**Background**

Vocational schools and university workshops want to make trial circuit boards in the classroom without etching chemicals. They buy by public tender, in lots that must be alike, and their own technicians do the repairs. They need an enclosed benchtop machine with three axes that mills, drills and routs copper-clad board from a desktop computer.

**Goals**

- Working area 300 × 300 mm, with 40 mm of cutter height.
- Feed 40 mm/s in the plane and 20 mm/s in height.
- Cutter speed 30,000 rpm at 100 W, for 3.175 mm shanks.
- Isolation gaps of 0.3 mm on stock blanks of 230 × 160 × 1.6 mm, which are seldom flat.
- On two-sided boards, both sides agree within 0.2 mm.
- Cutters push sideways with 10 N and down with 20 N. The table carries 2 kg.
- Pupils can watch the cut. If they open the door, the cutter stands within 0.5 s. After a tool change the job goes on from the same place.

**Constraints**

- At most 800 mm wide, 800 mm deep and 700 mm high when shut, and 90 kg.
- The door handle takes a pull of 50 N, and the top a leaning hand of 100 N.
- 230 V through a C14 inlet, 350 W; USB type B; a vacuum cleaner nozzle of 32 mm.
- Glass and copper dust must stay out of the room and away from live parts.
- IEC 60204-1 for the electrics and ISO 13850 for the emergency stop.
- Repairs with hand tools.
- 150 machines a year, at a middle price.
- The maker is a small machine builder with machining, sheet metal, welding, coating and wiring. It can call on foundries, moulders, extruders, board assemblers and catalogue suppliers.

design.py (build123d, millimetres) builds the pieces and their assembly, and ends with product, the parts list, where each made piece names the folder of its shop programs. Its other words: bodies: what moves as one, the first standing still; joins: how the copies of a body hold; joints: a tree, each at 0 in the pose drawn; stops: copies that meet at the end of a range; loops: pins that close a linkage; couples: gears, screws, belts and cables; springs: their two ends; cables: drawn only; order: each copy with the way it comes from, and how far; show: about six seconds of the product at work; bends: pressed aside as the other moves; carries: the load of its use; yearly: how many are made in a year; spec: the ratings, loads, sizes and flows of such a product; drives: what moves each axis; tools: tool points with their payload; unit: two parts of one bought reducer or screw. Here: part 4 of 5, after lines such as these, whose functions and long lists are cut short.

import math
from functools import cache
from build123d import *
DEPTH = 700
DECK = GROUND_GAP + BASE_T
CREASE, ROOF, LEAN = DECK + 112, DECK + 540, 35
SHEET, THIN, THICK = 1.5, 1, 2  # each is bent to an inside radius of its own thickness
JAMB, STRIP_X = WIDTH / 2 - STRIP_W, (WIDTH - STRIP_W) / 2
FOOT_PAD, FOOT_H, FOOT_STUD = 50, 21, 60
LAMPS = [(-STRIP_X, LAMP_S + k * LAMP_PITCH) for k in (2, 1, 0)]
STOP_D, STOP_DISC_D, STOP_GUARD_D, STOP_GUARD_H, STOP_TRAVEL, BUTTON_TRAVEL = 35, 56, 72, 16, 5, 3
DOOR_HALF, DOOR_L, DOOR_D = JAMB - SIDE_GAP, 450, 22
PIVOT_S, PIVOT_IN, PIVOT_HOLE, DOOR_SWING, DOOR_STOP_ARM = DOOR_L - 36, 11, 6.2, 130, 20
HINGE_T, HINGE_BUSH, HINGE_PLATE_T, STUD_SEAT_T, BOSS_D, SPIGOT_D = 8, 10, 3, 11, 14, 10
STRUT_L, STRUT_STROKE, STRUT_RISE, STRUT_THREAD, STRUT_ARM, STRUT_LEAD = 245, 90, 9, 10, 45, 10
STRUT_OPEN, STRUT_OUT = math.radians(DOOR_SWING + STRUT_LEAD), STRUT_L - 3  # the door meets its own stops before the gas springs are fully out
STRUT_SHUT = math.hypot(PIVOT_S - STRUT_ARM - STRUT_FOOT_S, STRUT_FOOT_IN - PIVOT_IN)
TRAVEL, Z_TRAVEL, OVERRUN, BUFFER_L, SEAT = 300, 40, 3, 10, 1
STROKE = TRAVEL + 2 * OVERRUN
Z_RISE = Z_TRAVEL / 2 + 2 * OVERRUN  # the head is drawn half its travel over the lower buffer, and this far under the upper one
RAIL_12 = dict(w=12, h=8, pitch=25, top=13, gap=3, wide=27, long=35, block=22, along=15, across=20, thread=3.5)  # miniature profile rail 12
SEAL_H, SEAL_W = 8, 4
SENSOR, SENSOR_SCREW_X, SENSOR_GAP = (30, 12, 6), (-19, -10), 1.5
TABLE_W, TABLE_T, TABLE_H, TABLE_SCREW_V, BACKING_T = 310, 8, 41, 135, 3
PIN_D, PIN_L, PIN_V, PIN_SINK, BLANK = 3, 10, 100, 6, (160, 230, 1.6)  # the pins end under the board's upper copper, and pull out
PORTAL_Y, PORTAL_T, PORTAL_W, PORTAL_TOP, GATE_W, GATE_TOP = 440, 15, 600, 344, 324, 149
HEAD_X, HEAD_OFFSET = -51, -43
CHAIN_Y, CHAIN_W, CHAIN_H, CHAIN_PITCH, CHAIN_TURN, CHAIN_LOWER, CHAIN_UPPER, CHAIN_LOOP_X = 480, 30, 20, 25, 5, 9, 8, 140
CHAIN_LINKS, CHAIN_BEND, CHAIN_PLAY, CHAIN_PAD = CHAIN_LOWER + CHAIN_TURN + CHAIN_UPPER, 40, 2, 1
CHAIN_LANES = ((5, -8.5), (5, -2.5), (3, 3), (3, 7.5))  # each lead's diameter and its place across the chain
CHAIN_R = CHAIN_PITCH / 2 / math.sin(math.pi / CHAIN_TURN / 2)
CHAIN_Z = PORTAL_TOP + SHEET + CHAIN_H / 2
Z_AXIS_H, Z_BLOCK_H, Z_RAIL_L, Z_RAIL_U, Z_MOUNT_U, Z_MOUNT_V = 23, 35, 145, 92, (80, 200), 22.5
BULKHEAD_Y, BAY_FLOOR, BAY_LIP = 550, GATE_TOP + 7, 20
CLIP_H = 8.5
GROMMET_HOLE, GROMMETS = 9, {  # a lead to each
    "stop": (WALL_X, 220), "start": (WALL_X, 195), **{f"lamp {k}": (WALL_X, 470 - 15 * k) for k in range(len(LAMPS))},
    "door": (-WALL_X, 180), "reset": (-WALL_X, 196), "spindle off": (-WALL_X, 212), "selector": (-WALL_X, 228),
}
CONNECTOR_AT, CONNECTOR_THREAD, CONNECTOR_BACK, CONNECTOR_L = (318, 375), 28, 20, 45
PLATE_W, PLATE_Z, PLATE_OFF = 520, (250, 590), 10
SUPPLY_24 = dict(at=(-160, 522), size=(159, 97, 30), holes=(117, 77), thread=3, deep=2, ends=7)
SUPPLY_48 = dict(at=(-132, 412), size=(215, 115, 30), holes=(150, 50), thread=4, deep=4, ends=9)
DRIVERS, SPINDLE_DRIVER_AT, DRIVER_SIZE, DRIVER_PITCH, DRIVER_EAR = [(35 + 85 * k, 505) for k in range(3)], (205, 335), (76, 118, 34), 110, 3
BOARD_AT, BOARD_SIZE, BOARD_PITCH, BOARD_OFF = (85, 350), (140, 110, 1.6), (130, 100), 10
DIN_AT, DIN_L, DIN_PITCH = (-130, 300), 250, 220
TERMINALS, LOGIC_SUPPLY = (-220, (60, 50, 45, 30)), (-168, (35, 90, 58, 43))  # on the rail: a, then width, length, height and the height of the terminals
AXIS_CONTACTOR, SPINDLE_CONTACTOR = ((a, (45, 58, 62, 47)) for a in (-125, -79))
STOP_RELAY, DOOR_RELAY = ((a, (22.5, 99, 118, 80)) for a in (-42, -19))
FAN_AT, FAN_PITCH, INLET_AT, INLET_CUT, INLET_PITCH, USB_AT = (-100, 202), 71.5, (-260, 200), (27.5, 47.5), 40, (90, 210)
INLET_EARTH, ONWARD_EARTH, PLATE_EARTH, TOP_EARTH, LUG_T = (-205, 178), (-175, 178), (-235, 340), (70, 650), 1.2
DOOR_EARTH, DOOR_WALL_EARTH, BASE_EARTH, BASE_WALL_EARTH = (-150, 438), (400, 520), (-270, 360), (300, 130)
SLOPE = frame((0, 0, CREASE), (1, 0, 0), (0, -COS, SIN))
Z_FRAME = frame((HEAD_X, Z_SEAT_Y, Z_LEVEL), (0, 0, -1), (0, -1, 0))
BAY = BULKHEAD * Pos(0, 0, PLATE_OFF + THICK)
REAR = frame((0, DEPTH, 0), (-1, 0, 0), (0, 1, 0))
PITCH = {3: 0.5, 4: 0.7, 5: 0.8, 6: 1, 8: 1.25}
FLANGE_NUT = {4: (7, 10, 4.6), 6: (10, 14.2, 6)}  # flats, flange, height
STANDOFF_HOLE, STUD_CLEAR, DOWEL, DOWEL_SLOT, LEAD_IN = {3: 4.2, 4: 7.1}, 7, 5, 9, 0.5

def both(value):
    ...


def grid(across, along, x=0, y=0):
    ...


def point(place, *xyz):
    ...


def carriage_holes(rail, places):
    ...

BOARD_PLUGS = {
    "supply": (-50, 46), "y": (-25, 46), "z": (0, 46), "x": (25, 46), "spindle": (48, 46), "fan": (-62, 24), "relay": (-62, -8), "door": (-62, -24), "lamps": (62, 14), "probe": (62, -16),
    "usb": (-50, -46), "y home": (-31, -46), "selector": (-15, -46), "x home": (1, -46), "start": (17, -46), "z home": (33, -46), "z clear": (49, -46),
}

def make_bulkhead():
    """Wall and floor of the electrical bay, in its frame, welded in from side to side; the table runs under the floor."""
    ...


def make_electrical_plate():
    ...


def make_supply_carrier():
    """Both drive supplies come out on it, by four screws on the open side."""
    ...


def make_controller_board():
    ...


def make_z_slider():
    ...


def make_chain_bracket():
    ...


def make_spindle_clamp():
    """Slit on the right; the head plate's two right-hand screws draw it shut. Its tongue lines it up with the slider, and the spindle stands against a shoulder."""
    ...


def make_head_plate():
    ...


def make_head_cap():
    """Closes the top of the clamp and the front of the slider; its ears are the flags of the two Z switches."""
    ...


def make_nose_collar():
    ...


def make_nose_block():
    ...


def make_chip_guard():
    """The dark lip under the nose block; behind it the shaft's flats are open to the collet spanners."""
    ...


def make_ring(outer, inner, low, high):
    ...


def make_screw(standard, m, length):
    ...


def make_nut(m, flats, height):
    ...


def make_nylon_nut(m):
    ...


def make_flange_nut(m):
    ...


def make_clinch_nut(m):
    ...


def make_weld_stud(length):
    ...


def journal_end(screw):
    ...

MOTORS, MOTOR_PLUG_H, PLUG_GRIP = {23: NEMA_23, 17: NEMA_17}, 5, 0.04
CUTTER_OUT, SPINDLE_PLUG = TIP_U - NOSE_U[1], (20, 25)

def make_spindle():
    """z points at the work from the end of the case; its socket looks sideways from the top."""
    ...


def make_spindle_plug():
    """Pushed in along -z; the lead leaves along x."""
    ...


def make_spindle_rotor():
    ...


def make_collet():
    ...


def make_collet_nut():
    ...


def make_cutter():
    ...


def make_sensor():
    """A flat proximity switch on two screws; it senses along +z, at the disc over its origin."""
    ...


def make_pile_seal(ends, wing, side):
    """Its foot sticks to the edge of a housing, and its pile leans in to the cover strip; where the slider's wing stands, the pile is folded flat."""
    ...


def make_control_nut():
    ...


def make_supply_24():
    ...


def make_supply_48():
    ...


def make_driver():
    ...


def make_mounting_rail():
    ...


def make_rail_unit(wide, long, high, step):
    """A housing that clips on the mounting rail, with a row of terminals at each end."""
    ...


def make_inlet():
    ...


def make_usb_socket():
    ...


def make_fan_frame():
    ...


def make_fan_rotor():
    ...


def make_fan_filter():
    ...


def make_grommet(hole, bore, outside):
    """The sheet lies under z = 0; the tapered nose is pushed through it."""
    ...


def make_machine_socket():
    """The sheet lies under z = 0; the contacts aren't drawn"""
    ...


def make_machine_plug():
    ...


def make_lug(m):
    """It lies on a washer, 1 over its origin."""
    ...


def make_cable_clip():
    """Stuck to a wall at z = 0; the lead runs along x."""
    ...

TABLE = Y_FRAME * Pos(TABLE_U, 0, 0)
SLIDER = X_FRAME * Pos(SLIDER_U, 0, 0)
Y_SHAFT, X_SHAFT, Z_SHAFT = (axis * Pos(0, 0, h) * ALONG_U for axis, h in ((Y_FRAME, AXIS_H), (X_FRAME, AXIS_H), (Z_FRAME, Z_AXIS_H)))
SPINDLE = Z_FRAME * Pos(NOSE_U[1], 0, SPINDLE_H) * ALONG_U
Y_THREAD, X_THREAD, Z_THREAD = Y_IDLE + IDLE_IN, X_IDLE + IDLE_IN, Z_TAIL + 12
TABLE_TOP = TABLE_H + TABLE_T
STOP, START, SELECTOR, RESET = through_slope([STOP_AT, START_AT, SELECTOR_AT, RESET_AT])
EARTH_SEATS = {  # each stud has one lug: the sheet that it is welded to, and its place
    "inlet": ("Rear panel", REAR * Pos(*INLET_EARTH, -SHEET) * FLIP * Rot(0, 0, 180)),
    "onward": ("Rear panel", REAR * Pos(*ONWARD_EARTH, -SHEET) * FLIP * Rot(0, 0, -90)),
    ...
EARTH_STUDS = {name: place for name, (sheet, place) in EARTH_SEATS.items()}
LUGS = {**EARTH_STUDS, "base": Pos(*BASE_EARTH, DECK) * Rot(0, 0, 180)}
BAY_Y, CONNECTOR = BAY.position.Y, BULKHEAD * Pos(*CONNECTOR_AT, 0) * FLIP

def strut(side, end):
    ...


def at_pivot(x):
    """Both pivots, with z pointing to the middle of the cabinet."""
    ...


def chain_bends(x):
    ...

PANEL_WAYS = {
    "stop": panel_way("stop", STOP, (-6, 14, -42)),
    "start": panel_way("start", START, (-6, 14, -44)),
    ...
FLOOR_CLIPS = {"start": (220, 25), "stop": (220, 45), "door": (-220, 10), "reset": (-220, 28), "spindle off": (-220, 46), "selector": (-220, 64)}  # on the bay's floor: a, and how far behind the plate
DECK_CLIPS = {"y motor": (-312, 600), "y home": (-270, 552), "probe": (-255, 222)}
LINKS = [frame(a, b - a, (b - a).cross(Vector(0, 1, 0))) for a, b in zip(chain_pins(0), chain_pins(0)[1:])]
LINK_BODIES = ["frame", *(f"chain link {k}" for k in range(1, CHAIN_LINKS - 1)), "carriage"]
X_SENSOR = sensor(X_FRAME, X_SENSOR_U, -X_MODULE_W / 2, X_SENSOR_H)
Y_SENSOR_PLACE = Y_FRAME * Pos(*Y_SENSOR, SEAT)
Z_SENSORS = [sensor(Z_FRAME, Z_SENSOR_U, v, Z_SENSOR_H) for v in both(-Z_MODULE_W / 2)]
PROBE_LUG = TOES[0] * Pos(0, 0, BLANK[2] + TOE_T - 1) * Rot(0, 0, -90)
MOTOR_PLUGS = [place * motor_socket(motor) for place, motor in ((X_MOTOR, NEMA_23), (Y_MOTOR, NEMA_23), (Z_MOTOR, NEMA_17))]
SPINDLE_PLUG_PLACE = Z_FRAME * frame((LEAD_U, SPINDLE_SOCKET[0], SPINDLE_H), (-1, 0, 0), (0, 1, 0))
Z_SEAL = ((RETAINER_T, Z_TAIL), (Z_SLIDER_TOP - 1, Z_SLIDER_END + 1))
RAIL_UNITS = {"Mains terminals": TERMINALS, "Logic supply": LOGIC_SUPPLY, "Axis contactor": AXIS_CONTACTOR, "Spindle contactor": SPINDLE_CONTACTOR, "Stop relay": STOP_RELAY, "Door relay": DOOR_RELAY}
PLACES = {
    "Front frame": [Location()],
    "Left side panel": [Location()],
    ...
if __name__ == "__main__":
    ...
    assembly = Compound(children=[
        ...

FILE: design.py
        *[place * make_screw("ISO7380", 3, 8) for place in PLACES["Coupling cover screw"]],  # Coupling cover screw
        *[place * make_screw("ISO7380", 3, 6) for place in PLACES["Z strip screw"]],  # Z strip screw
        *[place * make_pile_seal(*Z_SEAL, 1) for place in PLACES["Z right seal"]],  # Z right seal
        *[place * make_pile_seal(*Z_SEAL, -1) for place in PLACES["Z left seal"]],  # Z left seal
        *[place * make_sensor() for place in PLACES["Z switch"]],  # Z switch
        *[place * make_screw("ISO4762", 3, 8) for place in PLACES["Z switch screw"]],  # Z switch screw
        *[place * make_chain_bracket() for place in PLACES["Chain bracket"]],  # Chain bracket
        *[place * make_screw("ISO4762", 4, 10) for place in PLACES["Chain bracket screw"]],  # Chain bracket screw
        *[place * make_z_slider() for place in PLACES["Z slider"]],  # Z slider
        *[place * make_spindle_clamp() for place in PLACES["Spindle clamp"]],  # Spindle clamp
        *[place * make_screw("ISO4762", 4, 16) for place in PLACES["Clamp screw"]],  # Clamp screw
        *[place * make_head_plate() for place in PLACES["Head plate"]],  # Head plate
        *[place * make_screw("ISO4762", 4, 35) for place in PLACES["Head screw"]],  # Head screw
        *[place * make_head_cap() for place in PLACES["Head cap"]],  # Head cap
        *[place * make_screw("ISO7380", 3, 6) for place in PLACES["Head cap screw"]],  # Head cap screw
        *[place * make_nose_collar() for place in PLACES["Nose collar"]],  # Nose collar
        *[place * make_nose_block() for place in PLACES["Nose block"]],  # Nose block
        *[place * make_screw("ISO7380", 3, 25) for place in PLACES["Nose screw"]],  # Nose screw
        *[place * make_chip_guard() for place in PLACES["Chip guard"]],  # Chip guard
        *[place * make_screw("ISO4762", 3, 25) for place in PLACES["Guard screw"]],  # Guard screw
        *[place * make_spindle() for place in PLACES["Spindle motor"]],  # Spindle motor
        *[place * make_spindle_rotor() for place in PLACES["Spindle rotor"]],  # Spindle rotor
        *[place * make_spindle_plug() for place in PLACES["Spindle plug"]],  # Spindle plug
        *[place * make_collet() for place in PLACES["Collet"]],  # Collet
        *[place * make_collet_nut() for place in PLACES["Collet nut"]],  # Collet nut
        *[place * make_cutter() for place in PLACES["Cutter"]],  # Cutter
        *[place * make_bulkhead() for place in PLACES["Bulkhead"]],  # Bulkhead
        *[place * make_grommet(GROMMET_HOLE, 5, 12) for place in PLACES["Grommet"]],  # Grommet
        *[place * make_machine_socket() for place in PLACES["Machine socket"]],  # Machine socket
        *[place * make_ring(CONNECTOR_THREAD + 8, CONNECTOR_THREAD, -5, 0) for place in PLACES["Machine socket nut"]],  # Machine socket nut
        *[place * make_machine_plug() for place in PLACES["Machine plug"]],  # Machine plug
        *[place * make_ring(STANDOFF_HOLE[4], 4, 0, PLATE_OFF) for place in PLACES["Plate standoff"]],  # Plate standoff
        *[place * make_electrical_plate() for place in PLACES["Electrical plate"]],  # Electrical plate
        *[place * make_clinch_nut(4) for place in PLACES["Plate clinch nut"]],  # Plate clinch nut
        *[place * make_screw("ISO7380", 4, 8) for place in PLACES["Plate screw"]],  # Plate screw
        *[place * make_supply_carrier() for place in PLACES["Supply carrier"]],  # Supply carrier
        *[place * make_screw("ISO7380", 4, 8) for place in PLACES["Carrier screw"]],  # Carrier screw
        *[place * make_supply_24() for place in PLACES["Axis supply"]],  # Axis supply
        *[place * make_screw("ISO7380", 3, 4) for place in PLACES["Axis supply screw"]],  # Axis supply screw
        *[place * make_supply_48() for place in PLACES["Spindle supply"]],  # Spindle supply
        *[place * make_screw("ISO7380", 4, 6) for place in PLACES["Spindle supply screw"]],  # Spindle supply screw
        *[place * make_driver() for place in PLACES["Stepper driver"]],  # Stepper driver
        *[place * make_driver() for place in PLACES["Spindle driver"]],  # Spindle driver
        *[place * make_screw("ISO7380", 4, 8) for place in PLACES["Driver screw"]],  # Driver screw
        *[place * make_mounting_rail() for place in PLACES["Mounting rail"]],  # Mounting rail
        *[place * make_screw("ISO7380", 4, 6) for place in PLACES["Mounting rail screw"]],  # Mounting rail screw
        *[place * make_rail_unit(*TERMINALS[1]) for place in PLACES["Mains terminals"]],  # Mains terminals
        *[place * make_rail_unit(*LOGIC_SUPPLY[1]) for place in PLACES["Logic supply"]],  # Logic supply
        *[place * make_rail_unit(*AXIS_CONTACTOR[1]) for place in PLACES["Axis contactor"]],  # Axis contactor
        *[place * make_rail_unit(*SPINDLE_CONTACTOR[1]) for place in PLACES["Spindle contactor"]],  # Spindle contactor
        *[place * make_rail_unit(*STOP_RELAY[1]) for place in PLACES["Stop relay"]],  # Stop relay
        *[place * make_rail_unit(*DOOR_RELAY[1]) for place in PLACES["Door relay"]],  # Door relay
        *[place * make_ring(STANDOFF_HOLE[3], 3, 0, THICK + BOARD_OFF) for place in PLACES["Board standoff"]],  # Board standoff
        *[place * make_controller_board() for place in PLACES["Controller board"]],  # Controller board
        *[place * make_screw("ISO7380", 3, 6) for place in PLACES["Board screw"]],  # Board screw
        *[place * make_inlet() for place in PLACES["Mains inlet"]],  # Mains inlet
        *[place * make_screw("ISO10642", 3, 10) for place in PLACES["Inlet screw"]],  # Inlet screw
        *[place * make_nylon_nut(3) for place in PLACES["Inlet nut"]],  # Inlet nut
        *[place * make_usb_socket() for place in PLACES["USB socket"]],  # USB socket
        *[place * make_control_nut() for place in PLACES["USB socket nut"]],  # USB socket nut
        *[place * make_fan_frame() for place in PLACES["Fan frame"]],  # Fan frame
        *[place * make_fan_rotor() for place in PLACES["Fan rotor"]],  # Fan rotor
        *[place * make_fan_filter() for place in PLACES["Fan filter"]],  # Fan filter
        *[place * make_screw("ISO4762", 4, 35) for place in PLACES["Fan screw"]],  # Fan screw
        *[place * make_nut(4, 7, 3.2) for place in PLACES["Fan nut"]],  # Fan nut
        *[place * make_weld_stud(8) for place in PLACES["Earth stud"]],  # Earth stud
        *[place * make_ring(11, 6.4, 0, 1) for place in PLACES["Earth stud washer"]],  # Earth stud washer
        *[place * make_lug(4) for place in PLACES["Earth lug"]],  # Earth lug
        *[place * make_flange_nut(4) for place in PLACES["Earth nut"]],  # Earth nut
        *[place * make_ring(8, 4.3, 0, 1) for place in PLACES["Earth washer"]],  # Earth washer
        *[place * make_screw("ISO4762", 4, 10) for place in PLACES["Earth screw"]],  # Earth screw
        *[place * make_cable_clip() for place in PLACES["Cable clip"]],  # Cable clip
        *[place * make_cable_clip() for place in PLACES["Floor clip"]],  # Floor clip
        *[place * make_cable_clip() for place in PLACES["Deck clip"]],  # Deck clip
    ])


# ==== The product
STEEL, MILD, STAINLESS, ALUMINIUM, HARD = "steel DC01", "mild steel S235", "stainless steel 304", "aluminium 6061-T6", "bearing steel"
WHITE, BRUSHED, GROUND, CLEAR_ANODISED, SMOKE, CHAMPAGNE = "#dfe2dc paint", "stainless steel", "ground steel", "aluminium", "#8b897e anodised aluminium", "#cbc6b8 anodised aluminium"
FOOT, FAN = "swivel foot M8 x 60, pad 50, 200 kg", "ball bearing case fan 80 mm, 24 V 2 W"
GAS_SPRING, CABLE_CHAIN = f"gas spring 60 N with ball ends, {STRUT_L} long, {STRUT_STROKE} stroke", "cable chain 16 x 24, pitch 25, with strain relief in its end links"
MOTOR_23, MOTOR_17 = "hybrid stepper motor, NEMA 23 frame, 1.2 N m, 2.8 A, 24 V", "hybrid stepper motor, NEMA 17 frame, 0.42 N m, 1.7 A, 24 V"
SPINDLE_UNIT = "brushless spindle motor 28 mm, 48 V 100 W, 30000 rpm, ER11 collet"
Y_BALL_SCREW, X_BALL_SCREW, Z_BALL_SCREW = (f"ball screw {size} with preloaded flanged nut, ends machined to order, thread {thread} long" for size, thread in (("12 x 4", Y_THREAD), ("12 x 4", X_THREAD), ("8 x 2", Z_THREAD)))
SWITCH = "flat inductive proximity switch 30 x 12 x 6, 24 V, NPN, 4 mm on steel and 2.8 on stainless"
SAFETY_RELAY, CONTACTOR = "safety relay 24 V, two channels, three safety contacts and a signal contact, 22.5 wide", "mini contactor 9 A, 230 V, with mirror contact, 24 V coil with suppressor"
STOP_UNIT, SELECTOR_UNIT = "emergency stop switch 22 mm, mushroom head, twist release, clip-on block with two break contacts", "selector switch 22 mm, two positions, clip-on block with two make contacts"
START_UNIT, RESET_UNIT = (f"push button switch 22 mm, momentary, {colour}, clip-on contact block" for colour in ("green", "yellow"))


def made(folder, material, finish, **more):
    return {"folder": folder, "material": material, "finish": finish, **more}


def bought(name, material, finish, grams, **more):
    return {"bought": name, "material": material, "finish": finish, "grams": grams, **more}


def female(d, start, end, pitch=None):
    return {"male": False, "d": d, "pitch": pitch or PITCH[d], "from": start, "to": end}


def male(d, start, end, pitch=None):
    return {**female(d, start, end, pitch), "male": True}


def weld_stud(length):
    return bought(f"weld stud M4 x {length}, ISO 13918 PT, steel 4.8, copper plated", MILD, "copper plated steel", 1, threads=[male(4, (0, 0, 2), (0, 0, length))])


def flange_nut(m):
    return bought(f"serrated flange nut M{m}, class 8, zinc plated", "zinc steel", "zinc steel", m - 2.5, threads=[female(m, (0, 0, 0), (0, 0, FLANGE_NUT[m][2]))])


def control(name, finish, grams):
    return bought(name, "pa6", finish, grams, threads=[male(22, (0, 0, -0.5), (0, 0, -14), 1.5)])


def ball_screw(name, screw, thread):
    return bought(name, HARD, "bright steel", round((thread + 30) * screw["d"] ** 2 * 0.0056), threads=[male(screw["journal"], (0, 0, journal_end(screw)), (0, 0, 1 - 2 * screw["width"]), screw["pitch"])])


def lock_nut(screw):
    return bought(f"self-locking slotted bearing nut M{screw['journal']} x {screw['pitch']}", "steel C45", "blackened steel", screw["journal"] - 4, threads=[female(screw["journal"], (0, 0, 0), (0, 0, screw["lock_t"]), screw["pitch"])])


def coupling(screw):
    return bought(f"flexible clamp coupling {screw['coupling']} x {screw['coupling_l']}, both bores {screw['end']}", "aluminium", "aluminium", screw["coupling"] - 4)


def buffer(outer, inner):
    return bought(f"buffer ring {outer} x {inner} x {BUFFER_L}, 90 Shore A", "rubber", "black rubber", 3)


def guide(size, length):
    return f"miniature profile rail {size['w']}, {length} long, with two carriages"

def rail(size, length):
    return bought(guide(size, length), HARD, GROUND, round(length * size["w"] * size["h"] * 0.007))


def rail_carriage(size, length):
    return bought(guide(size, length), HARD, GROUND, 59 if size["w"] == 15 else 34, threads=[female(3, (u, v, size["top"]), (u, v, size["top"] - size["thread"])) for u, v in carriage_holes(size, [(0, 0)])])


def supply(name, size, grams):
    return bought(name, "aluminium", "aluminium", grams, threads=[female(size["thread"], (a, b, 0), (a, b, size["deep"] + 1)) for a, b in grid(*size["holes"])])


PILE_SEAL = bought(f"self-adhesive woven pile seal, {SEAL_H} high, cut to length", "felt", "#b9bbbe plastic", 4, flexible=True)
CLIP = bought("self-adhesive cable clip, 3 to 6 mm", "pa6", "white plastic", 1)


def copies(*names):
    """The copies of the named pieces; a name with its number stands for itself."""
    return [copy for name in names for copy in ([f"{name}-{k + 1}" for k in range(len(PLACES[name]))] if name in PLACES else [name])]


def place_of(copy):
    name, _, number = copy.rpartition("-")
    return PLACES[name][int(number) - 1]


def way(place, *xyz):
    return tuple(round(v, 6) + 0.0 for v in point(place, *xyz) - place.position)


def put(names, direction=None, travel=60):
    step = {"put": copies(*names.split(", "))}
    return {**step, "from": direction, "travel": travel} if direction else step


def fit(names, travel=45, sense=1):
    """Steps for fasteners, which come in along their own axes."""
    steps = {}
    for copy in copies(*names.split(", ")):
        steps.setdefault(way(place_of(copy), 0, 0, sense), []).append(copy)
    return [{"put": group, "from": direction, "travel": travel} for direction, group in steps.items()]


def group(name, steps, direction, travel):
    return [{"group": name, "steps": steps}, {"put": ["@" + name], "from": direction, "travel": travel}]


def pairs(first, second, kind):
    a, b = copies(first), copies(second)
    return [[p, q, kind] for p, q in zip(a, b * len(a) if len(b) == 1 else b)]


LEFT, RIGHT, FORE, AFT, UP, DOWN = (-1, 0, 0), (1, 0, 0), (0, -1, 0), (0, 1, 0), (0, 0, 1), (0, 0, -1)
OUTSIDE, INSIDE = way(SLOPE, 0, 0, 1), way(SLOPE, 0, 0, -1)


def fixed_end(axis, housing, retainer, buffer_ring, inward):
    return [put(housing), put(f"{axis} shim", inward, 30), *(put(f"{axis} thrust inner ring-{k}, {axis} thrust outer ring-{k}", inward, 30) for k in (2, 1)), put(retainer, inward, 20), *fit(f"{axis} retainer screw"), put(buffer_ring, inward, 20)]


def motor_end(axis, outward):
    return [put(f"{axis} lock nut", outward, 60), put(f"{axis} coupling", outward, 60), put(f"{axis} motor, {axis} motor rotor", outward, 40), *fit(f"{axis} motor screw", 60)]


def idle_end(axis, outward):
    return [put(f"{axis} idle inner ring, {axis} idle outer ring", outward, 25), put(f"{axis} circlip", outward, 25)]


def saddle(k, *more):
    screws = copies("Y carriage screw")[8 * k - 8 : 8 * k]
    return group(f"saddle {k}", [put(f"Saddle-{k}"), put(f"Y rail carriage-{2 * k - 1}, Y rail carriage-{2 * k}", DOWN, 20), *fit(", ".join(screws)), *more], FORE, 260)


def earthing(name):
    """The stud, the washer that lies round its flange, the lug and the nut."""
    return [f"Earth {piece}-{list(EARTH_STUDS).index(name) + 1}" for piece in ("stud", "stud washer", "lug", "nut")]


def stud(name):
    return earthing(name)[0]


def earth(*names):
    return [step for name in names for copy in earthing(name)[1:] for step in fit(copy, 12)]


def put_by(names, *path):
    """Several straight moves, from its place outward."""
    return {"put": copies(*names.split(", ")), "path": path}


OVER_REAR_PANEL, PAST_RIM = ((0, 0, 160), (0, 200, 0)), ((80, 0, 0), (0, 0, -ROOF))


# The screws of the axes, the head, the fan and the door's stops go in with medium thread locker.
# The screws of each ball nut and of its yoke or bracket are tightened last, with the axis run up to its fixed bearing; on Z at mid stroke, where the key has room, before the seals and the strip go on.
# The tongues of the carriage plate and the spindle clamp are held against one flank of their slots while they are screwed tight.
Y_AXIS_STEPS = [
    put("Base plate"), *(step for k in (1, 2, 3, 4) for step in group(f"foot {k}", [put(f"Foot stud-{k}, Foot pad-{k}"), put(f"Foot nut-{k}", UP, 25)], DOWN, 15)),
    put("Shell pin", UP, 25), put("Y rail", UP, 20), *fit("Y rail screw"), put("Y home switch, Deck clip", UP), *fit("Y switch screw"),
    *group("Y drive", [
        *fixed_end("Y", "Drive block-1", "Bearing retainer-1", "Y buffer-1", FORE),
        *group("Y screw", [put("Y ball screw, Y ball nut"), put("Nut yoke", FORE, 80), *fit("Y nut screw")], FORE, 50), *motor_end("Y", AFT), *fit("Motor plug-2", 15),
        *group("Y idle end", [put("Idle block-1"), put("Y buffer-2", AFT, 20)], FORE, 45), *idle_end("Y", FORE)], UP, 60),
    *fit("Y block screw", 25), put("Earth washer", UP, 10), put(f"Earth lug-{len(LUGS)}", UP, 10), *fit("Earth screw"),
    *saddle(1, put("Switch flag-1", LEFT), *fit("Flag screw-1, Flag screw-2")), *saddle(2), *fit("Yoke screw"), put("Y cover", UP), *fit("Y cover screw"),
    put("Table", UP, 30), *fit("Table screw"), put("Backing sheet", UP, 20),
    put("Locating pin", UP, 20), put("Board blank", UP, 10), put("Board clamp", UP, 10), put("Probe lug", UP, 10), *fit("Board clamp screw"),  # through the open door, for each job
]
X_MODULE_STEPS = [
    put("X base"), put("X rail", FORE, 20), *fit("X rail screw"),
    *group("X fixed end", fixed_end("X", "Drive block-2", "Bearing retainer-2", "X buffer-1", RIGHT), FORE, 40),
    *group("X slider", [
        put("X ball screw, X ball nut"), put("Nut bracket", RIGHT, 330), *fit("X nut screw"), put("Nut shim", FORE, 20),
        put("X slider", FORE, 40), *fit("X bracket screw"), put("X rail carriage", AFT, 20), *fit("X carriage screw")], RIGHT, 540),
    *motor_end("X", LEFT), *fit("Motor plug-1", 15),
    *group("X idle end", [put("Idle block-2"), put("X buffer-2", LEFT, 20)], RIGHT, 45), *fit("X block screw"), *idle_end("X", RIGHT),
    *group("X upper side", [put("X upper cover"), put("X upper seal", FORE, 20)], UP, 30), *group("X lower side", [put("X lower cover"), put("X lower seal", FORE, 20)], DOWN, 30),
    *fit("X cover screw"), put("X home switch", DOWN), *fit("X switch screw"),
    put("X strip seat, X coupling cover", FORE), put("X strip", FORE), put("X end cap", FORE), *fit("X cap screw, X coupling cover screw"),
    *group("carriage plate", [put("Carriage plate"), put("Switch flag-2", AFT), *fit("Flag screw-3, Flag screw-4")], FORE, 60), *fit("Carriage plate screw"), put("Slider cover", FORE), *fit("Slider cover screw"),
]
Z_MODULE_STEPS = [
    put("Z channel"), put("Z rail", FORE), *fit("Z rail screw"),
    *group("Z fixed end", fixed_end("Z", "Z bearing block", "Z bearing retainer", "Z upper buffer", DOWN), FORE, 50),
    *group("Z slider", [put("Z slider"), put("Z ball screw, Z ball nut", UP, 170), *fit("Z nut screw"), put("Z rail carriage", AFT, 20), *fit("Z carriage screw")], DOWN, 290),
    put("Z lock nut", UP), put("Z coupling", UP),
    *group("Z motor", [put("Z motor, Z motor rotor"), put("Z motor plate", DOWN, 40), *fit("Z motor screw")], UP, 30), *fit("Z motor plate screw", 60), *fit("Motor plug-3", 15),
    put("Return spring", DOWN, 100), *group("Z tail", [put("Z tail block"), put("Z lower buffer", UP, 20)], DOWN, 80), *fit("Z block screw", 15),
    put("Z right seal", RIGHT, 20), put("Z left seal", LEFT, 20), put("Z strip", FORE), put("Coupling cover", FORE), *fit("Coupling cover screw, Z strip screw"), *fit("Z switch"), *fit("Z switch screw"),
    put("Chain bracket", AFT), *fit("Chain bracket screw"),
    put("Spindle clamp", FORE), *fit("Clamp screw"), put("Spindle motor, Spindle rotor", DOWN, 80), put("Nose collar", DOWN, 50),
    put("Head plate", FORE), *fit("Head screw"), put("Head cap", FORE), *fit("Head cap screw", 15), *fit("Spindle plug", 30),
    *group("nose", [put("Nose block"), put("Chip guard", DOWN, 20), *fit("Guard screw")], FORE, 40), *fit("Nose screw"),
    put("Collet", DOWN, 20), put("Collet nut", DOWN, 20), put("Cutter", DOWN, 30),
]
BRIDGE_STEPS = [
    *X_MODULE_STEPS, *group("Z module", Z_MODULE_STEPS, FORE, 160), *fit("Z mount screw", 25),
    *group("portal", [put("Portal"), put("Column", AFT), *fit("Column screw"), put("X dowel", FORE, 25), put("Bridge dowel", DOWN, 25), put("Suction tube", LEFT, 560), put("Tube plug", RIGHT, 20)], AFT, 40), *fit("X mount screw"),
    put("Chain tray", AFT, 80), *fit("Tray screw", 15), put("Chain foot, Chain head", UP, 20), *fit("Chain foot screw, Chain head screw", 20), *fit("Chain foot nut, Chain head nut", 10),
    *({"put": [link], "in_place": "opened"} for link in copies("Chain link")),
]
PLATE_STEPS = [
    put("Electrical plate"), *fit("Plate clinch nut", 10), put("Board standoff", FORE, 20), put(stud("plate"), AFT), *earth("plate"),
    *group("supplies", [put("Supply carrier"), put("Axis supply, Spindle supply", AFT), *fit("Axis supply screw, Spindle supply screw")], AFT, 40), *fit("Carrier screw"),
    put("Stepper driver, Spindle driver, Mounting rail", AFT), *fit("Driver screw, Mounting rail screw"),
    put(", ".join(RAIL_UNITS), AFT), put("Controller board", AFT), *fit("Board screw"),
]
DOOR_STEPS = [put("Door"), put("Hinge block", INSIDE, 40), put("Window stud", INSIDE), put(stud("door"), INSIDE), *fit("Hinge bush"), put("Handle", OUTSIDE), *fit("Handle screw")]
CABINET_STEPS = [
    put("Front frame"), *fit("Sill clinch nut", 10), put("Hinge plate-1", LEFT, 20), put("Hinge plate-2", RIGHT, 20), *fit("Weld boss", 20, -1),
    *group("bulkhead", [put("Bulkhead"), put("Plate standoff", FORE, 20)], AFT, 200),
    *group("left wall", [put("Left side panel"), *fit("Shell clinch nut-1, Shell clinch nut-2, Shell clinch nut-3, Rear clinch nut-4, Rear clinch nut-5, Rear clinch nut-6", 10), put(stud("door wall"), RIGHT), put(stud("base wall"), RIGHT)], LEFT, 40),
    *group("right wall", [put("Right side panel"), *fit("Shell clinch nut-4, Shell clinch nut-5, Shell clinch nut-6, Rear clinch nut-1, Rear clinch nut-2, Rear clinch nut-3", 10)], RIGHT, 40),
    put("Roof rail-1", DOWN), *group("rear rail", [put("Roof rail-2"), *fit("Rear clinch nut-7, Rear clinch nut-8", 10)], AFT, 60),
    *group("rear panel", [put("Rear panel"), put(stud("inlet"), FORE), put(stud("onward"), FORE)], AFT, 40),
    put("Badge", FORE), *fit("Badge rivet"), *earth("door wall", "base wall", "inlet", "onward"), put("Door catch, Door switch", UP, 20), *fit("Sill screw", 20),
    *(put_by(clip, way(place_of(clip), 0, 0, 40), (0, 0, -ROOF)) for clip in copies("Cable clip")), put_by("Floor clip", *OVER_REAR_PANEL),
    put("Port grommet", LEFT, 20), put("Grommet", FORE, 20), put_by("Machine socket", (0, -40, 0), *PAST_RIM), put_by("Machine socket nut", (0, 40, 0), (80, 0, 0), (0, 200, 0)),
    put_by("Machine plug", (0, -20, 0), *PAST_RIM),  # it belongs to the machine's harness, and is mated through the door once the cabinet stands
    put("Mains inlet, USB socket, Fan filter", AFT), put_by("Fan frame, Fan rotor, USB socket nut", (0, -40, 0), *OVER_REAR_PANEL),
    *fit("Inlet screw, Fan screw"), put_by("Inlet nut, Fan nut", (0, -35, 0), *OVER_REAR_PANEL),
    put("Stop guard", OUTSIDE), put("Stop disc", OUTSIDE),
    *(put(unit, OUTSIDE) for unit in ("Red lamp, Yellow lamp, Green lamp", "Stop switch, Stop head", "Start switch, Start button", "Reset switch, Reset button", "Selector switch, Selector knob")),
    put("Control nut", INSIDE, 50), put("Stop contacts, Start contacts, Reset contacts, Selector contacts", INSIDE, 30),
    *group("door", DOOR_STEPS, OUTSIDE, 60), *fit("Hinge pin", 30), *fit("Hinge nut", 10), *fit("Door stop screw", 20),
    *(put(f"Gas spring tube-{k}, Gas spring rod-{k}, Door ball stud-{k}, Frame ball stud-{k}", side, 15) for k, side in ((1, RIGHT), (2, LEFT))),
    put("Window", INSIDE, 15), put("Glazing bar", INSIDE, 15), *fit("Window nut", 15), *earth("door"),
    *group("top", [put("Top panel"), put("Roof stud", DOWN), put(stud("top"), DOWN), *earth("top")], UP, 60),
    *fit("Roof nut-1, Roof nut-2, Roof nut-3", ROOF), put_by("Roof nut-4, Roof nut-5, Roof nut-6", (0, 0, -40), (0, 60, 0)),
    *group("electrics", PLATE_STEPS, AFT, 160), *fit("Plate screw"), put("Rear cover", AFT, 20), *fit("Rear screw"),
]
ORDER = [*Y_AXIS_STEPS, *group("bridge", BRIDGE_STEPS, UP, 80), *fit("Bridge screw", 30), *group("cabinet", CABINET_STEPS, UP, 560), *fit("Shell screw", 20)]

JOINS = [
    *pairs("Left side panel", "Front frame", "weld"), *pairs("Right side panel", "Front frame", "weld"),  # TIG corner seams, ground flush
    *pairs("Roof rail", "Front frame", "weld"), *pairs("Hinge plate", "Front frame", "weld"), *pairs("Bulkhead", "Front frame", "weld"),  # spot welds
    *[["Rear panel-1", sheet + "-1", "weld"] for sheet in ("Left side panel", "Right side panel", "Bulkhead")],  # spot welds
    *[["Bulkhead-1", sheet + "-1", "weld"] for sheet in ("Left side panel", "Right side panel")],  # stitch welds from inside, and seam sealer
    *pairs("Weld boss", "Hinge plate", "weld"), *pairs("Hinge block", "Door", "weld"),  # short TIG fillets, away from the bores
    *pairs("Roof stud", "Top panel", "weld"), *pairs("Window stud", "Door", "weld"),  # capacitor discharge
    *[[stud(name), sheet + "-1", "weld"] for name, (sheet, place) in EARTH_SEATS.items()],
    *[[nut, sheet + "-1", "press"] for nut, sheet in zip(copies("Shell clinch nut"), ["Left side panel"] * 3 + ["Right side panel"] * 3)],
    *[[nut, sheet, "press"] for nut, sheet in zip(copies("Rear clinch nut"), ["Right side panel-1"] * 3 + ["Left side panel-1"] * 3 + ["Roof rail-2"] * 2)],
    *pairs("Sill clinch nut", "Front frame", "press"), *pairs("Plate standoff", "Bulkhead", "press"), *pairs("Badge rivet", "Front frame", "stake"),
    *pairs("Plate clinch nut", "Electrical plate", "press"), *pairs("Board standoff", "Electrical plate", "press"),
    *pairs("Hinge bush", "Hinge block", "press"), *pairs("Tube plug", "Suction tube", "press"), *pairs("Spindle plug", "Spindle motor", "press"),
    *[[plug, f"{axis} motor-1", "press"] for plug, axis in zip(copies("Motor plug"), "XYZ")],
    *pairs("Bridge dowel", "Portal", "glue"), *pairs("X dowel", "Portal", "glue"), *pairs("Shell pin", "Base plate", "glue"), *pairs("Column", "Suction tube", "glue"),  # retaining compound
    *pairs("Backing sheet", "Table", "glue"),  # double-sided tape
    *pairs("Locating pin", "Table", "rests"), *pairs("Board blank", "Backing sheet", "rests"),
    *[[clip, "Left side panel-1" if place_of(clip).position.X < 0 else "Right side panel-1", "glue"] for clip in copies("Cable clip")],
    *pairs("Floor clip", "Bulkhead", "glue"), *pairs("Deck clip", "Base plate", "glue"),
    *pairs("X upper seal", "X upper cover", "glue"), *pairs("X lower seal", "X lower cover", "glue"), *pairs("Z right seal", "Z channel", "glue"), *pairs("Z left seal", "Z channel", "glue"),
    *[[ring_, seat, "glue"] for ring_, seat in zip(copies("Y buffer", "X buffer", "Z upper buffer", "Z lower buffer"), ("Bearing retainer-1", "Idle block-1", "Bearing retainer-2", "Idle block-2", "Z bearing retainer-1", "Z tail block-1"))],
    *[join for axis in "XYZ" for shaft in ("ball screw", "motor rotor") for join in pairs(f"{axis} coupling", f"{axis} {shaft}", "clamp")],
    *pairs("Spindle motor", "Spindle clamp", "clamp"), *pairs("Collet", "Cutter", "clamp"),
    *[[f"{unit} contacts-1", f"{unit} switch-1", "clamp"] for unit in ("Stop", "Start", "Reset", "Selector")],  # the contact blocks clip on
    *[[unit + "-1", "Mounting rail-1", "snap"] for unit in RAIL_UNITS],
]


def joint(name, kind, on_body, moves, place, axis, span=None, **more):
    return {"name": name, "type": kind, "on": on_body, "moves": moves, "at": tuple(place.position), "axis": axis, **({"range": span} if span else {}), **more}


X_RANGE, Y_RANGE, Z_RANGE = [d - HEAD_X for d in both(STROKE / 2)], [TRAVEL / 2 + d for d in both(STROKE / 2)], [-Z_TRAVEL / 2, Z_RISE]
JOINTS = [
    joint("x", "slide", "frame", "carriage", SLIDER, RIGHT, X_RANGE),
    joint("y", "slide", "frame", "table", TABLE, AFT, Y_RANGE),
    joint("z", "slide", "carriage", "head", Z_FRAME * Pos(Z_RAIL_U, 0, RAIL_12["top"]), UP, Z_RANGE),
    joint("spindle", "hinge", "head", "spindle", SPINDLE, DOWN),
    joint("x screw", "hinge", "frame", "x screw", X_SHAFT, RIGHT),
    joint("y screw", "hinge", "frame", "y screw", Y_SHAFT, AFT),
    joint("z screw", "hinge", "carriage", "z screw", Z_SHAFT, UP),
    joint("door", "hinge", "frame", "door", at_pivot(JAMB)[0], LEFT, [0, DOOR_SWING], holds_by=["Gas spring tube-1", "Gas spring rod-1"]),  # both gas springs push it up; its weight and the magnets keep it shut
    *[joint(f"strut {k} swing", "hinge", "door", f"strut tube {k}", strut(side, 0), RIGHT) for k, side in ((1, -1), (2, 1))],
    *[joint(f"strut {k} stroke", "slide", f"strut tube {k}", f"strut rod {k}", strut(side, 1), way(strut(side, 1), 1, 0, 0), [0, STRUT_OUT - STRUT_SHUT]) for k, side in ((1, -1), (2, 1))],
    joint("stop", "slide", "frame", "stop head", STOP, INSIDE, [0, STOP_TRAVEL], holds_by=["Stop head-1", "Stop switch-1"]),
    joint("start", "slide", "frame", "start button", START, INSIDE, [0, BUTTON_TRAVEL], holds_by=["Start button-1", "Start switch-1"]),  # its own spring returns it
    joint("reset", "slide", "frame", "reset button", RESET, INSIDE, [0, BUTTON_TRAVEL], holds_by=["Reset button-1", "Reset switch-1"]),  # its own spring returns it
    joint("selector", "hinge", "frame", "selector knob", SELECTOR, INSIDE, [0, 90], holds_by=["Selector knob-1", "Selector switch-1"]),
    *[joint(f"chain {k}", "hinge", LINK_BODIES[k - 1], LINK_BODIES[k], LINKS[k], FORE, [-bend - CHAIN_PLAY * (k > 1), CHAIN_BEND - bend], limp=True) for k, bend in enumerate(chain_bends(0)[:-1], 1)],
    joint("fan", "hinge", "frame", "fan", REAR * Pos(*FAN_AT, -SHEET - 12), AFT),
]

# Supply rails
#   230 V, 1.8 A    inlet with switch and 4 A fuse -> mains terminals -> logic supply, and through a contactor each -> axis supply and spindle supply; 1.5 mm2
#   earth           inlet -> a stud of its own on the welded cabinet; other studs -> mains terminals (plate, supplies, top panel, logic 0 V), door and base; on bare metal
#   24 V, 1.5 A     logic supply, always live -> controller board, both safety relays and the contactors' coils; 0.5 mm2
#   24 V, 6.5 A     axis supply -> three stepper drivers; 1.5 mm2
#   48 V, 4.4 A     spindle supply -> spindle driver; 1.5 mm2
#   5 V, 0.15 A     regulator on the controller board -> processor, step and direction outputs
# Loads and inputs; all leads of the axes and the head end in one plug on the bulkhead, each core on a way of its own
#   X motor, 2.8 A  stepper driver 3, 4 x 0.75 mm2                           Y motor, 2.8 A  stepper driver 1, 4 x 0.75 mm2
#   Z motor, 1.7 A  stepper driver 2, 4 x 0.34 mm2 through the chain         spindle, 2.5 A  spindle driver, 3 x 0.5 mm2 and earth through the chain
#   X and Y home switches, Z home and clearance switches: opto inputs of the board, 3 x 0.14 mm2; those of Z through the chain
#   probe: an opto input from the insulated board clamp. The earthed cutter closes it on the copper, which gives the tool's length and a height map of the blank
#   start button and one contact of the selector: opto inputs; three lamps (20 mA) and the fan (85 mA): transistor outputs; the spindle driver's alarm and USB: the processor
#   JST plugs at the board: supply VH 2; fan PH 2; USB PH 4; switches and probe XH 2; sensors and stop relay XH 3; stepper drivers and door relay XH 4; spindle driver XH 5; lamps XH 6
# Safety; nothing bridges a channel, and each contactor's mirror contact lies in its relay's reset loop
#   stop button, two channels, and reset button -> stop relay -> axis contactor, and the door relay's supply
#   door switch, two channels -> door relay, whose three contacts
#     drop the spindle contactor, whose coil also runs through the selector (spindle off and on),
#     open the spindle driver's brake input, so that it shorts the windings and the cutter stands within 0.3 s,
#     and open the return of the step signals, so that the axes stand still but stay powered and keep their place through a tool change
#   a diode in each step, direction and enable line leaves those signals no other return, and a resistor holds the spindle's run line low while the processor is in reset
#   both relays report to the board; the fan blows filtered air into the bay, so that no dust is drawn in
# The steppers run at 8 microsteps (2.5 um and 16 kHz on X and Y), without encoders or brakes: the return spring holds the head up.
SHEATH, GREY, LIVE, NEUTRAL, EARTH, PLUS, MINUS = "black rubber", "grey plastic", "brown plastic", "blue plastic", "#9bbf2a plastic", "red plastic", "black plastic"
WIRE = 2.8


def lead(d, finish, *route):
    """Straight runs with round corners. A name changes the body that carries what follows; a place is passed along its x."""
    body, stops, through = "frame", [], []
    for item in route:
        if isinstance(item, str):
            body = item
        else:
            stops.append((body, item.position, way(item, 1, 0, 0)) if isinstance(item, Location) else (body, Vector(item), None))
    runs = [b[1] - a[1] for a, b in zip(stops, stops[1:])]
    room = [run.length * (0.95 if k in (0, len(runs) - 1) else 0.48) for k, run in enumerate(runs)]
    for k, (body, at, heading) in enumerate(stops):
        before, after = runs[max(k - 1, 0)].normalized(), runs[min(k, len(runs) - 1)].normalized()
        if heading or before.get_angle(after) < 2:
            through.append([body, tuple(at), heading or tuple(after)])
        else:
            back = min(4.5 * d * math.tan(math.radians(before.get_angle(after)) / 2) + 1, room[k - 1], room[k])
            through += [[body, tuple(at - before * back), tuple(before)], [body, tuple(at + after * back), tuple(after)]]
    return {"d": d, "finish": finish, "through": through}


def down_to(terminal, level, *via):
    """Across the bay at a level over the plate, and down into a terminal."""
    return [*(point(BAY, a, b, level) for a, b in (*via, terminal[:2])), point(BAY, *terminal)]


def jumper(d, finish, start, end, level, *via):
    return lead(d, finish, *down_to(start, level)[::-1], *down_to(end, level, *via))


def panel_lead(d, name, terminal, level, *via):
    """Along the wall and through its grommet; the low ones go on along the bay's floor, and rise under their terminal."""
    (a, b), floor = GROMMETS[name], BAY_FLOOR + SHEET + CLIP_H
    if name not in FLOOR_CLIPS:
        return lead(d, GREY, *PANEL_WAYS[name], *down_to(terminal, level, (a, b), *via))
    clip, lane = FLOOR_CLIPS[name]
    along = [(a, b, lane), (clip + math.copysign(45, a), floor, lane), (terminal[0], floor, lane)]
    return lead(d, GREY, *PANEL_WAYS[name], *(point(BAY, *p) for p in along), *down_to(terminal, level, (terminal[0], floor + 50)))


def supply_terminal(supply, k):
    """From below: live, neutral and earth, then as many minus as plus."""
    return supply["at"][0] + 9 - supply["size"][0] / 2, supply["at"][1] + 9.5 * (k - supply["ends"] // 2), THICK + 15


def rail_terminal(unit, k, row):
    a, (wide, long, high, step) = unit
    return a + 6 * (k - (wide // 6 - 1) / 2), DIN_AT[1] + row * (long / 2 - 6), step - 3


def mains_terminal(k, row):
    """Ways 0 to 2 are live, 3 to 5 neutral and 6 to 9 earth."""
    return rail_terminal(TERMINALS, k, row)


def driver_terminal(driver, b):
    return driver[0] + 6 - DRIVER_SIZE[0] / 2, driver[1] + b, 26


def plug(name, b=0):
    return BOARD_AT[0] + BOARD_PLUGS[name][0], BOARD_AT[1] + BOARD_PLUGS[name][1] + b, BOARD_OFF + BOARD_SIZE[2]


def square(d, finish, start, end, level):
    """Up or down the plate first, and then across it."""
    return jumper(d, finish, start, end, level, (start[0], end[1]))


def looped(d, finish, start, end, level, b):
    """Between two terminals on the rail, by way of a run above or below it."""
    return jumper(d, finish, start, end, level, (start[0], b), (end[0], b))


def from_lug(place, reach=18):
    return point(place, 16, 0, 3), point(place, 16 + reach, 0, 3)


def bond(name, terminal, level, *via):
    """From a lug to one of the earth terminals."""
    return lead(WIRE, EARTH, *from_lug(LUGS[name]), *down_to(terminal, level, *via))


def from_inlet(k, level):
    a, b = INLET_AT[0] + 8 * (k - 1), INLET_AT[1] - 12
    return point(REAR, a, b, -26), point(BAY, a, b, level)


def way_in_plug(name):
    """Where a lead lies in the machine plug and in its socket."""
    return [middle + 7 * k for middle, k in zip(CONNECTOR_AT, PLUG_WAYS[name])]


def from_plug(name, ahead):
    a, b = way_in_plug(name)
    return (-a, BULKHEAD_Y - CONNECTOR_L, b), (-a, BULKHEAD_Y - CONNECTOR_L - ahead, b)


def from_socket(d, name, terminal, level, *via):
    return jumper(d, SHEATH, (*way_in_plug(name), CONNECTOR_BACK - PLATE_OFF - THICK), terminal, level, *via)


def head_lead(k, name, *rest):
    """From the machine plug along the tray and round the chain."""
    (d, lane), (a, b) = CHAIN_LANES[k], way_in_plug(name)
    y, floor = CHAIN_Y + lane, PORTAL_TOP + SHEET + d / 2 + 0.3
    links = [item for body, link in zip(LINK_BODIES, LINKS) for item in (body, link * Pos(CHAIN_PITCH / 2, lane, 0))]
    return lead(d, SHEATH, *from_plug(name, BULKHEAD_Y - CONNECTOR_L - y), (-255, y, floor), (-150, y, floor), (-115, y, CHAIN_Z), *links, *rest)


PLUG_WAYS = {"y motor": (1, -1), "y home": (1, 0), "probe": (1, 1), "x motor": (0, -1), "x home": (0, 0), "z motor": (0, 1), "spindle": (-1, 1), "z home": (-1, 0), "z clear": (-1, -1)}
CHAIN_TOP, DECK_LEAD, LANE_Y = CHAIN_Z + 2 * CHAIN_R, DECK + CLIP_H, [CHAIN_Y + lane for d, lane in CHAIN_LANES]
X_MOTOR_LEAD, Y_MOTOR_LEAD, Z_MOTOR_LEAD = (point(place, 0, 0, MOTOR_PLUG_H) for place in MOTOR_PLUGS)
X_LEAD, Y_LEAD, *Z_LEADS = (point(place, SENSOR[1] / 2 - SENSOR[0], 0, 3) for place in (X_SENSOR, Y_SENSOR_PLACE, *Z_SENSORS))
SPINDLE_LEAD, PROBE_LEAD = point(SPINDLE_PLUG_PLACE, SPINDLE_PLUG[0], 0, SPINDLE_PLUG[1]), point(PROBE_LUG, 16, 0, 3)
CABLES = [
    # mains
    *(lead(WIRE, core, *from_inlet(k, 44 + 4 * k), *down_to(mains_terminal(3 * k, -1), 44 + 4 * k)) for k, core in enumerate((LIVE, NEUTRAL))),
    *(looped(WIRE, core, mains_terminal(1 + 3 * k, -1), rail_terminal(LOGIC_SUPPLY, 2 * k, -1), 56 + 4 * k, 238) for k, core in enumerate((LIVE, NEUTRAL))),
    *(looped(WIRE, core, mains_terminal(first + 3 * k, 1), rail_terminal(contactor, 2 * k, -1), level + 4 * k, b) for contactor, first, level, b in ((AXIS_CONTACTOR, 1, 64, 246), (SPINDLE_CONTACTOR, 2, 72, 252)) for k, core in enumerate((LIVE, NEUTRAL))),
    *(square(WIRE, core, rail_terminal(contactor, 2 * k, 1), supply_terminal(source, k), level + 4 * k) for contactor, source, level in ((AXIS_CONTACTOR, SUPPLY_24, 68), (SPINDLE_CONTACTOR, SUPPLY_48, 60)) for k, core in enumerate((LIVE, NEUTRAL))),
    # earth
    lead(WIRE, EARTH, *from_inlet(2, 85), point(BAY, INLET_EARTH[0] - 28, INLET_EARTH[1], 85), *from_lug(LUGS["inlet"], 12)[::-1]),
    bond("onward", mains_terminal(6, -1), 52, (ONWARD_EARTH[0], ONWARD_EARTH[1] + 34), (mains_terminal(6, -1)[0], 225)),
    bond("plate", mains_terminal(6, 1), 42, (PLATE_EARTH[0] - 34, PLATE_EARTH[1]), (mains_terminal(6, 1)[0], PLATE_EARTH[1])),
    bond("top", mains_terminal(9, 1), TOP_EARTH[1] - BAY_Y, (mains_terminal(9, 1)[0], 585)),
    *(square(WIRE, EARTH, mains_terminal(k, 1), supply_terminal(source, 2), level) for k, source, level in ((7, SUPPLY_48, 46), (8, SUPPLY_24, 50))),
    jumper(WIRE, EARTH, mains_terminal(9, -1), rail_terminal(LOGIC_SUPPLY, 0, 1), 82),
    lead(WIRE, EARTH, "door", *from_lug(LUGS["door"], 22), "frame", point(SLOPE, -205, DOOR_L + 10, -55), (-300, DOOR_WALL_EARTH[0], DOOR_WALL_EARTH[1] + 60), *from_lug(LUGS["door wall"], 40)[::-1]),
    lead(WIRE, EARTH, *from_lug(LUGS["base"]), (-325, BASE_EARTH[1], BASE_WALL_EARTH[1]), *from_lug(LUGS["base wall"])[::-1]),
    # drive power
    *(jumper(WIRE, core, supply_terminal(SUPPLY_24, k), driver_terminal(DRIVERS[0], b), 42) for core, k, b in ((PLUS, 5, 42), (MINUS, 4, 34))),
    *(jumper(WIRE, core, driver_terminal(a, b), driver_terminal(z, b), 47) for a, z in zip(DRIVERS, DRIVERS[1:]) for core, b in ((PLUS, 42), (MINUS, 34))),
    *(jumper(WIRE, core, supply_terminal(SUPPLY_48, k), driver_terminal(SPINDLE_DRIVER_AT, b), 41, (a, supply_terminal(SUPPLY_48, k)[1]), (a, 310 + b)) for core, k, a, b in ((PLUS, 6, 1, -42), (MINUS, 4, -3, -46))),
    # safety circuit
    looped(3, GREY, rail_terminal(LOGIC_SUPPLY, 2, 1), rail_terminal(STOP_RELAY, 0, 1), 92, 366),
    jumper(3, GREY, rail_terminal(STOP_RELAY, 1, 1), rail_terminal(DOOR_RELAY, 1, 1), 106),
    looped(3, GREY, rail_terminal(STOP_RELAY, 1, -1), rail_terminal(AXIS_CONTACTOR, 6, -1), 90, 232),
    looped(3, GREY, rail_terminal(DOOR_RELAY, 1, -1), rail_terminal(SPINDLE_CONTACTOR, 4, -1), 108, 228),
    jumper(3, GREY, rail_terminal(DOOR_RELAY, 2, -1), driver_terminal(SPINDLE_DRIVER_AT, 12), 92, (190, rail_terminal(DOOR_RELAY, 2, -1)[1])),
    jumper(3, GREY, rail_terminal(STOP_RELAY, 2, 1), plug("relay"), 92, (rail_terminal(STOP_RELAY, 2, 1)[0], 366), (5, 366)),
    jumper(3, GREY, rail_terminal(DOOR_RELAY, 2, 1), plug("door"), 97, (8, rail_terminal(DOOR_RELAY, 2, 1)[1])),
    # controller board
    jumper(4, GREY, rail_terminal(LOGIC_SUPPLY, 4, 1), plug("supply"), 78, (rail_terminal(LOGIC_SUPPLY, 4, 1)[0], plug("supply")[1])),
    *(jumper(4, GREY, plug(axis), driver_terminal(driver, -27), 48) for axis, driver in zip("yzx", DRIVERS)),
    jumper(4, GREY, plug("spindle"), driver_terminal(SPINDLE_DRIVER_AT, 38), 48),
    lead(4, SHEATH, point(REAR, *USB_AT, -28), point(BAY, *USB_AT, 34), *down_to(plug("usb"), 34, (plug("usb")[0], 240))),
    lead(3, SHEATH, point(REAR, FAN_AT[0] + 40, FAN_AT[1] + 15, -14), point(BAY, 30, FAN_AT[1] + 15, DEPTH - 14 - BAY_Y), *down_to(plug("fan"), 104, (30, 290))),
    # front panel and door switch
    panel_lead(5, "stop", rail_terminal(STOP_RELAY, 2, -1), 101),
    panel_lead(4, "reset", rail_terminal(STOP_RELAY, 0, -1), 98),
    panel_lead(4, "door", rail_terminal(DOOR_RELAY, 0, -1), 98),
    panel_lead(4, "spindle off", rail_terminal(SPINDLE_CONTACTOR, 6, -1), 66),
    panel_lead(4, "start", plug("start"), 27),
    panel_lead(4, "selector", plug("selector"), 64),
    *(panel_lead(4, f"lamp {k}", plug("lamps", 5 - 5 * k), 109 + 5 * k, (190, GROMMETS[f"lamp {k}"][1])) for k in range(len(LAMPS))),
    # from the machine socket
    from_socket(6, "x motor", driver_terminal(DRIVERS[2], 17), 76, (250, 380), (250, DRIVERS[2][1] + 17)),
    from_socket(6, "y motor", driver_terminal(DRIVERS[0], 17), 96, (45, 450)),
    from_socket(5, "z motor", driver_terminal(DRIVERS[1], 17), 66),
    from_socket(5, "spindle", driver_terminal(SPINDLE_DRIVER_AT, -17), 48),
    *(from_socket(3, name, plug(name), level, (245, 280), (plug(name)[0], 280)) for name, level in (("z clear", 45), ("z home", 55), ("x home", 83), ("y home", 103))),
    from_socket(3, "probe", plug("probe"), 88, (230, 370)),
    # from the machine plug to X, Y and the table
    lead(6, SHEATH, *from_plug("x motor", 45), X_MOTOR_LEAD + (0, 0, 33), X_MOTOR_LEAD),
    lead(6, SHEATH, *from_plug("y motor", 60), (DECK_CLIPS["y motor"][0], 445, 300), (DECK_CLIPS["y motor"][0], 445, DECK_LEAD), (DECK_CLIPS["y motor"][0], Y_MOTOR_LEAD.Y, DECK_LEAD), Y_MOTOR_LEAD + (-50, 0, 0), Y_MOTOR_LEAD),
    lead(3, SHEATH, *from_plug("x home", 93), (-318, X_LEAD.Y, X_LEAD.Z), X_LEAD),
    lead(3, SHEATH, *from_plug("y home", 72), (-319, 433, 300), (-319, 433, DECK_LEAD + 10), (-319, DECK_CLIPS["y home"][1] - 25, DECK_LEAD + 10), (-300, DECK_CLIPS["y home"][1], DECK_LEAD), (-220, DECK_CLIPS["y home"][1], DECK_LEAD), (Y_LEAD.X, DECK_CLIPS["y home"][1], Y_LEAD.Z), Y_LEAD),
    lead(3, SHEATH, *from_plug("probe", 80), (-319, 425, 300), (-319, 425, DECK_LEAD + 20), (DECK_CLIPS["probe"][0], 400, DECK_LEAD), (DECK_CLIPS["probe"][0], DECK_CLIPS["probe"][1] - 25, DECK_LEAD), (-240, 110, 115), "table", (-190, PROBE_LEAD.Y, PROBE_LEAD.Z), PROBE_LEAD),
    # and through the chain: Z motor, spindle and the two Z switches
    head_lead(0, "z motor", (-130, LANE_Y[0], CHAIN_TOP), (-130, 436, 480), (-90, 418, 503), Z_MOTOR_LEAD + (0, 32, 0), Z_MOTOR_LEAD),
    head_lead(1, "spindle", (-124, LANE_Y[1], CHAIN_TOP), (-110, 448, 486), (-62, 425, 505), (-38, 400, 475), (-14, 392, 440), (-10, 350, 430), "head", SPINDLE_LEAD + (0, 0, 35), SPINDLE_LEAD),
    head_lead(2, "z home", (-98, LANE_Y[2], CHAIN_TOP), (-96, 445, 418), (-40, 425, 412), (-18, 412, 414), Z_LEADS[0] + (0, 0, 24), Z_LEADS[0]),
    head_lead(3, "z clear", (-106, LANE_Y[3], CHAIN_TOP), (-102, 450, 420), (-88, 400, 432), Z_LEADS[1] + (0, 0, 26), Z_LEADS[1]),
]

PLUNGE = point(SPINDLE, 0, 0, CUTTER_OUT).Z - (DECK - SEAT + TABLE_TOP + BACKING_T + BLANK[2])  # from the cutter's tip to the copper


def traverse(start, end, turns):
    step = CHAIN_PITCH if end > start else -CHAIN_PITCH
    rolling = [k for k in range(1, CHAIN_LINKS - 4) if k not in (CHAIN_LOWER + 3, CHAIN_LOWER + 4)]
    return [
        {"move": {"x": x, "spindle": 360 * (turns + n), **{f"chain {k}": chain_bends(x)[k - 1] - chain_bends(0)[k - 1] for k in rolling}}, "seconds": 0.2, "steady": True}
        for n, x in enumerate(range(start + step, end + step, step), 1)
    ]

SHOW = [
    {"move": {"door": DOOR_SWING}, "seconds": 0.9},
    {"move": {"door": 0}, "seconds": 0.8},
    {"move": {"selector": 90}, "seconds": 0.2},
    {"move": {"start": BUTTON_TRAVEL}, "seconds": 0.1},
    {"move": {"start": 0}, "seconds": 0.1},
    {"move": {"y": 95, "z": 12}, "seconds": 0.6},
    *traverse(0, -25, 0),
    {"move": {"z": -PLUNGE, "spindle": 1080}, "seconds": 0.4},
    *traverse(-25, 125, 3),
    {"move": {"y": 205, "spindle": 4680}, "seconds": 0.8, "steady": True},
    *traverse(125, 0, 13),
    {"move": {"z": 0, "spindle": 6840}, "seconds": 0.3},
    {"move": {"y": 0}, "seconds": 0.7},
    {"move": {"selector": 0}, "seconds": 0.2},
]

product = {
    "name": "Enclosed benchtop circuit board mill",
    "yearly": 150,
    "pieces": {
        "Front frame": made("front_frame", STEEL, WHITE),
        "Left side panel": made("left_side_panel", STEEL, WHITE),
        "Right side panel": made("right_side_panel", STEEL, WHITE),
        "Roof rail": made("roof_rail", STEEL, WHITE),
        "Hinge plate": made("hinge_plate", MILD, WHITE),
        "Weld boss": made("weld_boss", MILD, WHITE, threads=[female(6, (0, 0, 0), (0, 0, STRUT_THREAD))]),
        "Top panel": made("top_panel", STEEL, WHITE),
        "Roof stud": weld_stud(8),
        "Roof nut": flange_nut(4),
        "Shell clinch nut": {"bought": "CLINCH M5"},
        "Rear clinch nut": {"bought": "CLINCH M4"},
        "Sill clinch nut": {"bought": "CLINCH M3"},
        "Shell screw": {"bought": "ISO4762 M5x16"},
        "Shell pin": {"bought": "ISO2338 5x20"},
        "Badge": made("badge", "aluminium 5052-H32", "#f2f3f5 paint"),
        "Badge rivet": bought("blind rivet 3 x 6, dome, aluminium, grip 1.5 to 3.5", "aluminium", "aluminium", 0.3, set=True),
        "Rear panel": made("rear_panel", STEEL, WHITE),
        "Rear cover": made("rear_cover", STEEL, WHITE),
        "Rear screw": {"bought": "ISO7380 M4x6"},
        "Foot stud": bought(FOOT, "zinc steel", "zinc steel", 32, threads=[male(8, (0, 0, 0), (0, 0, FOOT_STUD))]),
        "Foot pad": bought(FOOT, "pa6", "black plastic", 14),
        "Foot nut": {"bought": "ISO4032 M8"},
        "Door": made("door", STEEL, WHITE),
        "Hinge block": made("hinge_block", MILD, WHITE, threads=[female(6, (-STRUT_ARM, 0, 0), (-STRUT_ARM, 0, STUD_SEAT_T)), female(8, (DOOR_STOP_ARM, 0, 0), (DOOR_STOP_ARM, 0, HINGE_T))]),
        "Hinge bush": bought("plain bronze bush 8 x 10 x 8", "phosphor bronze", "bronze", 2),
        "Hinge pin": bought("shoulder screw 8 x 12, M6, ISO 7379, 12.9", "alloy steel 42CrMo4", "blackened steel", 12, threads=[male(6, (0, 0, 0), (0, 0, -11))]),
        "Hinge nut": flange_nut(6),
        "Door stop screw": {"bought": "ISO4762 M8x16"},
        "Window": made("window", "PC", "clear"),
        "Glazing bar": made("glazing_bar", STEEL, WHITE),
        "Window stud": weld_stud(12),
        "Window nut": {"bought": "ISO10511 M4"},
        "Handle": made("handle", STAINLESS, "chrome"),
        "Handle screw": {"bought": "ISO7380 M4x8"},
        "Door ball stud": bought(GAS_SPRING, "zinc steel", "zinc steel", 6, threads=[male(6, (0, 0, 0), (0, 0, -STRUT_THREAD))]),
        "Frame ball stud": bought(GAS_SPRING, "zinc steel", "zinc steel", 6, threads=[male(6, (0, 0, 0), (0, 0, -STRUT_THREAD))]),
        "Gas spring tube": bought(GAS_SPRING, MILD, "black paint", 66),
        "Gas spring rod": bought(GAS_SPRING, "steel C45", "chrome", 34),
        "Door catch": bought("door magnet 1 kg in a screw-on housing", "ABS", "white plastic", 14),
        "Door switch": bought("inductive guard door safety switch 24 V, two channels", "PBT-GF30", "yellow plastic", 25),
        "Sill screw": {"bought": "ISO4762 M3x8"},
        "Red lamp": control("panel lamp 22 mm, LED 24 V 20 mA, red", "#a3162e plastic", 18),
        "Yellow lamp": control("panel lamp 22 mm, LED 24 V 20 mA, yellow", "#b9ad2c plastic", 18),
        "Green lamp": control("panel lamp 22 mm, LED 24 V 20 mA, green", "#0f5f42 plastic", 18),
        "Stop guard": bought("guard ring 72 mm for an emergency stop", "pc", "#d6cf8e plastic", 12),
        "Stop disc": bought("yellow legend disc for an emergency stop", "ABS", "#e0b400 plastic", 3),
        "Stop switch": control(STOP_UNIT, "black plastic", 14),
        "Stop head": bought(STOP_UNIT, "pa6", "#d8434f plastic", 9),
        "Start switch": control(START_UNIT, "chrome", 14),
        "Start button": bought(START_UNIT, "pc", "#2f9f86 plastic", 3),
        "Reset switch": control(RESET_UNIT, "chrome", 14),
        "Reset button": bought(RESET_UNIT, "pc", "#b9ad1e plastic", 3),
        "Selector switch": control(SELECTOR_UNIT, "chrome", 14),
        "Selector knob": bought(SELECTOR_UNIT, "pc", "black plastic", 3),
        "Control nut": bought("fixing ring M22 x 1.5", "pa6", "black plastic", 2, threads=[female(22, (0, 0, 0), (0, 0, -5), 1.5)]),
        "Stop contacts": bought(STOP_UNIT, "pa6", "grey plastic", 28),
        "Start contacts": bought(START_UNIT, "pa6", "grey plastic", 28),
        "Reset contacts": bought(RESET_UNIT, "pa6", "grey plastic", 28),
        "Selector contacts": bought(SELECTOR_UNIT, "pa6", "grey plastic", 28),
        "Base plate": made("base_plate", ALUMINIUM, SMOKE),
        "Portal": made("portal", ALUMINIUM, SMOKE),
        "Column": made("column", ALUMINIUM, SMOKE),
        "Column screw": {"bought": "ISO4762 M8x20", "finish": "stainless steel"},
        "Bridge screw": {"bought": "ISO4762 M8x25"},
        "Bridge dowel": {"bought": "ISO2338 5x20"},
        "Suction tube": made("suction_tube", "aluminium 6063-T6", CLEAR_ANODISED),
        "Tube plug": bought("rubber end plug for round tube 35 x 1.5", "rubber", "black rubber", 8),
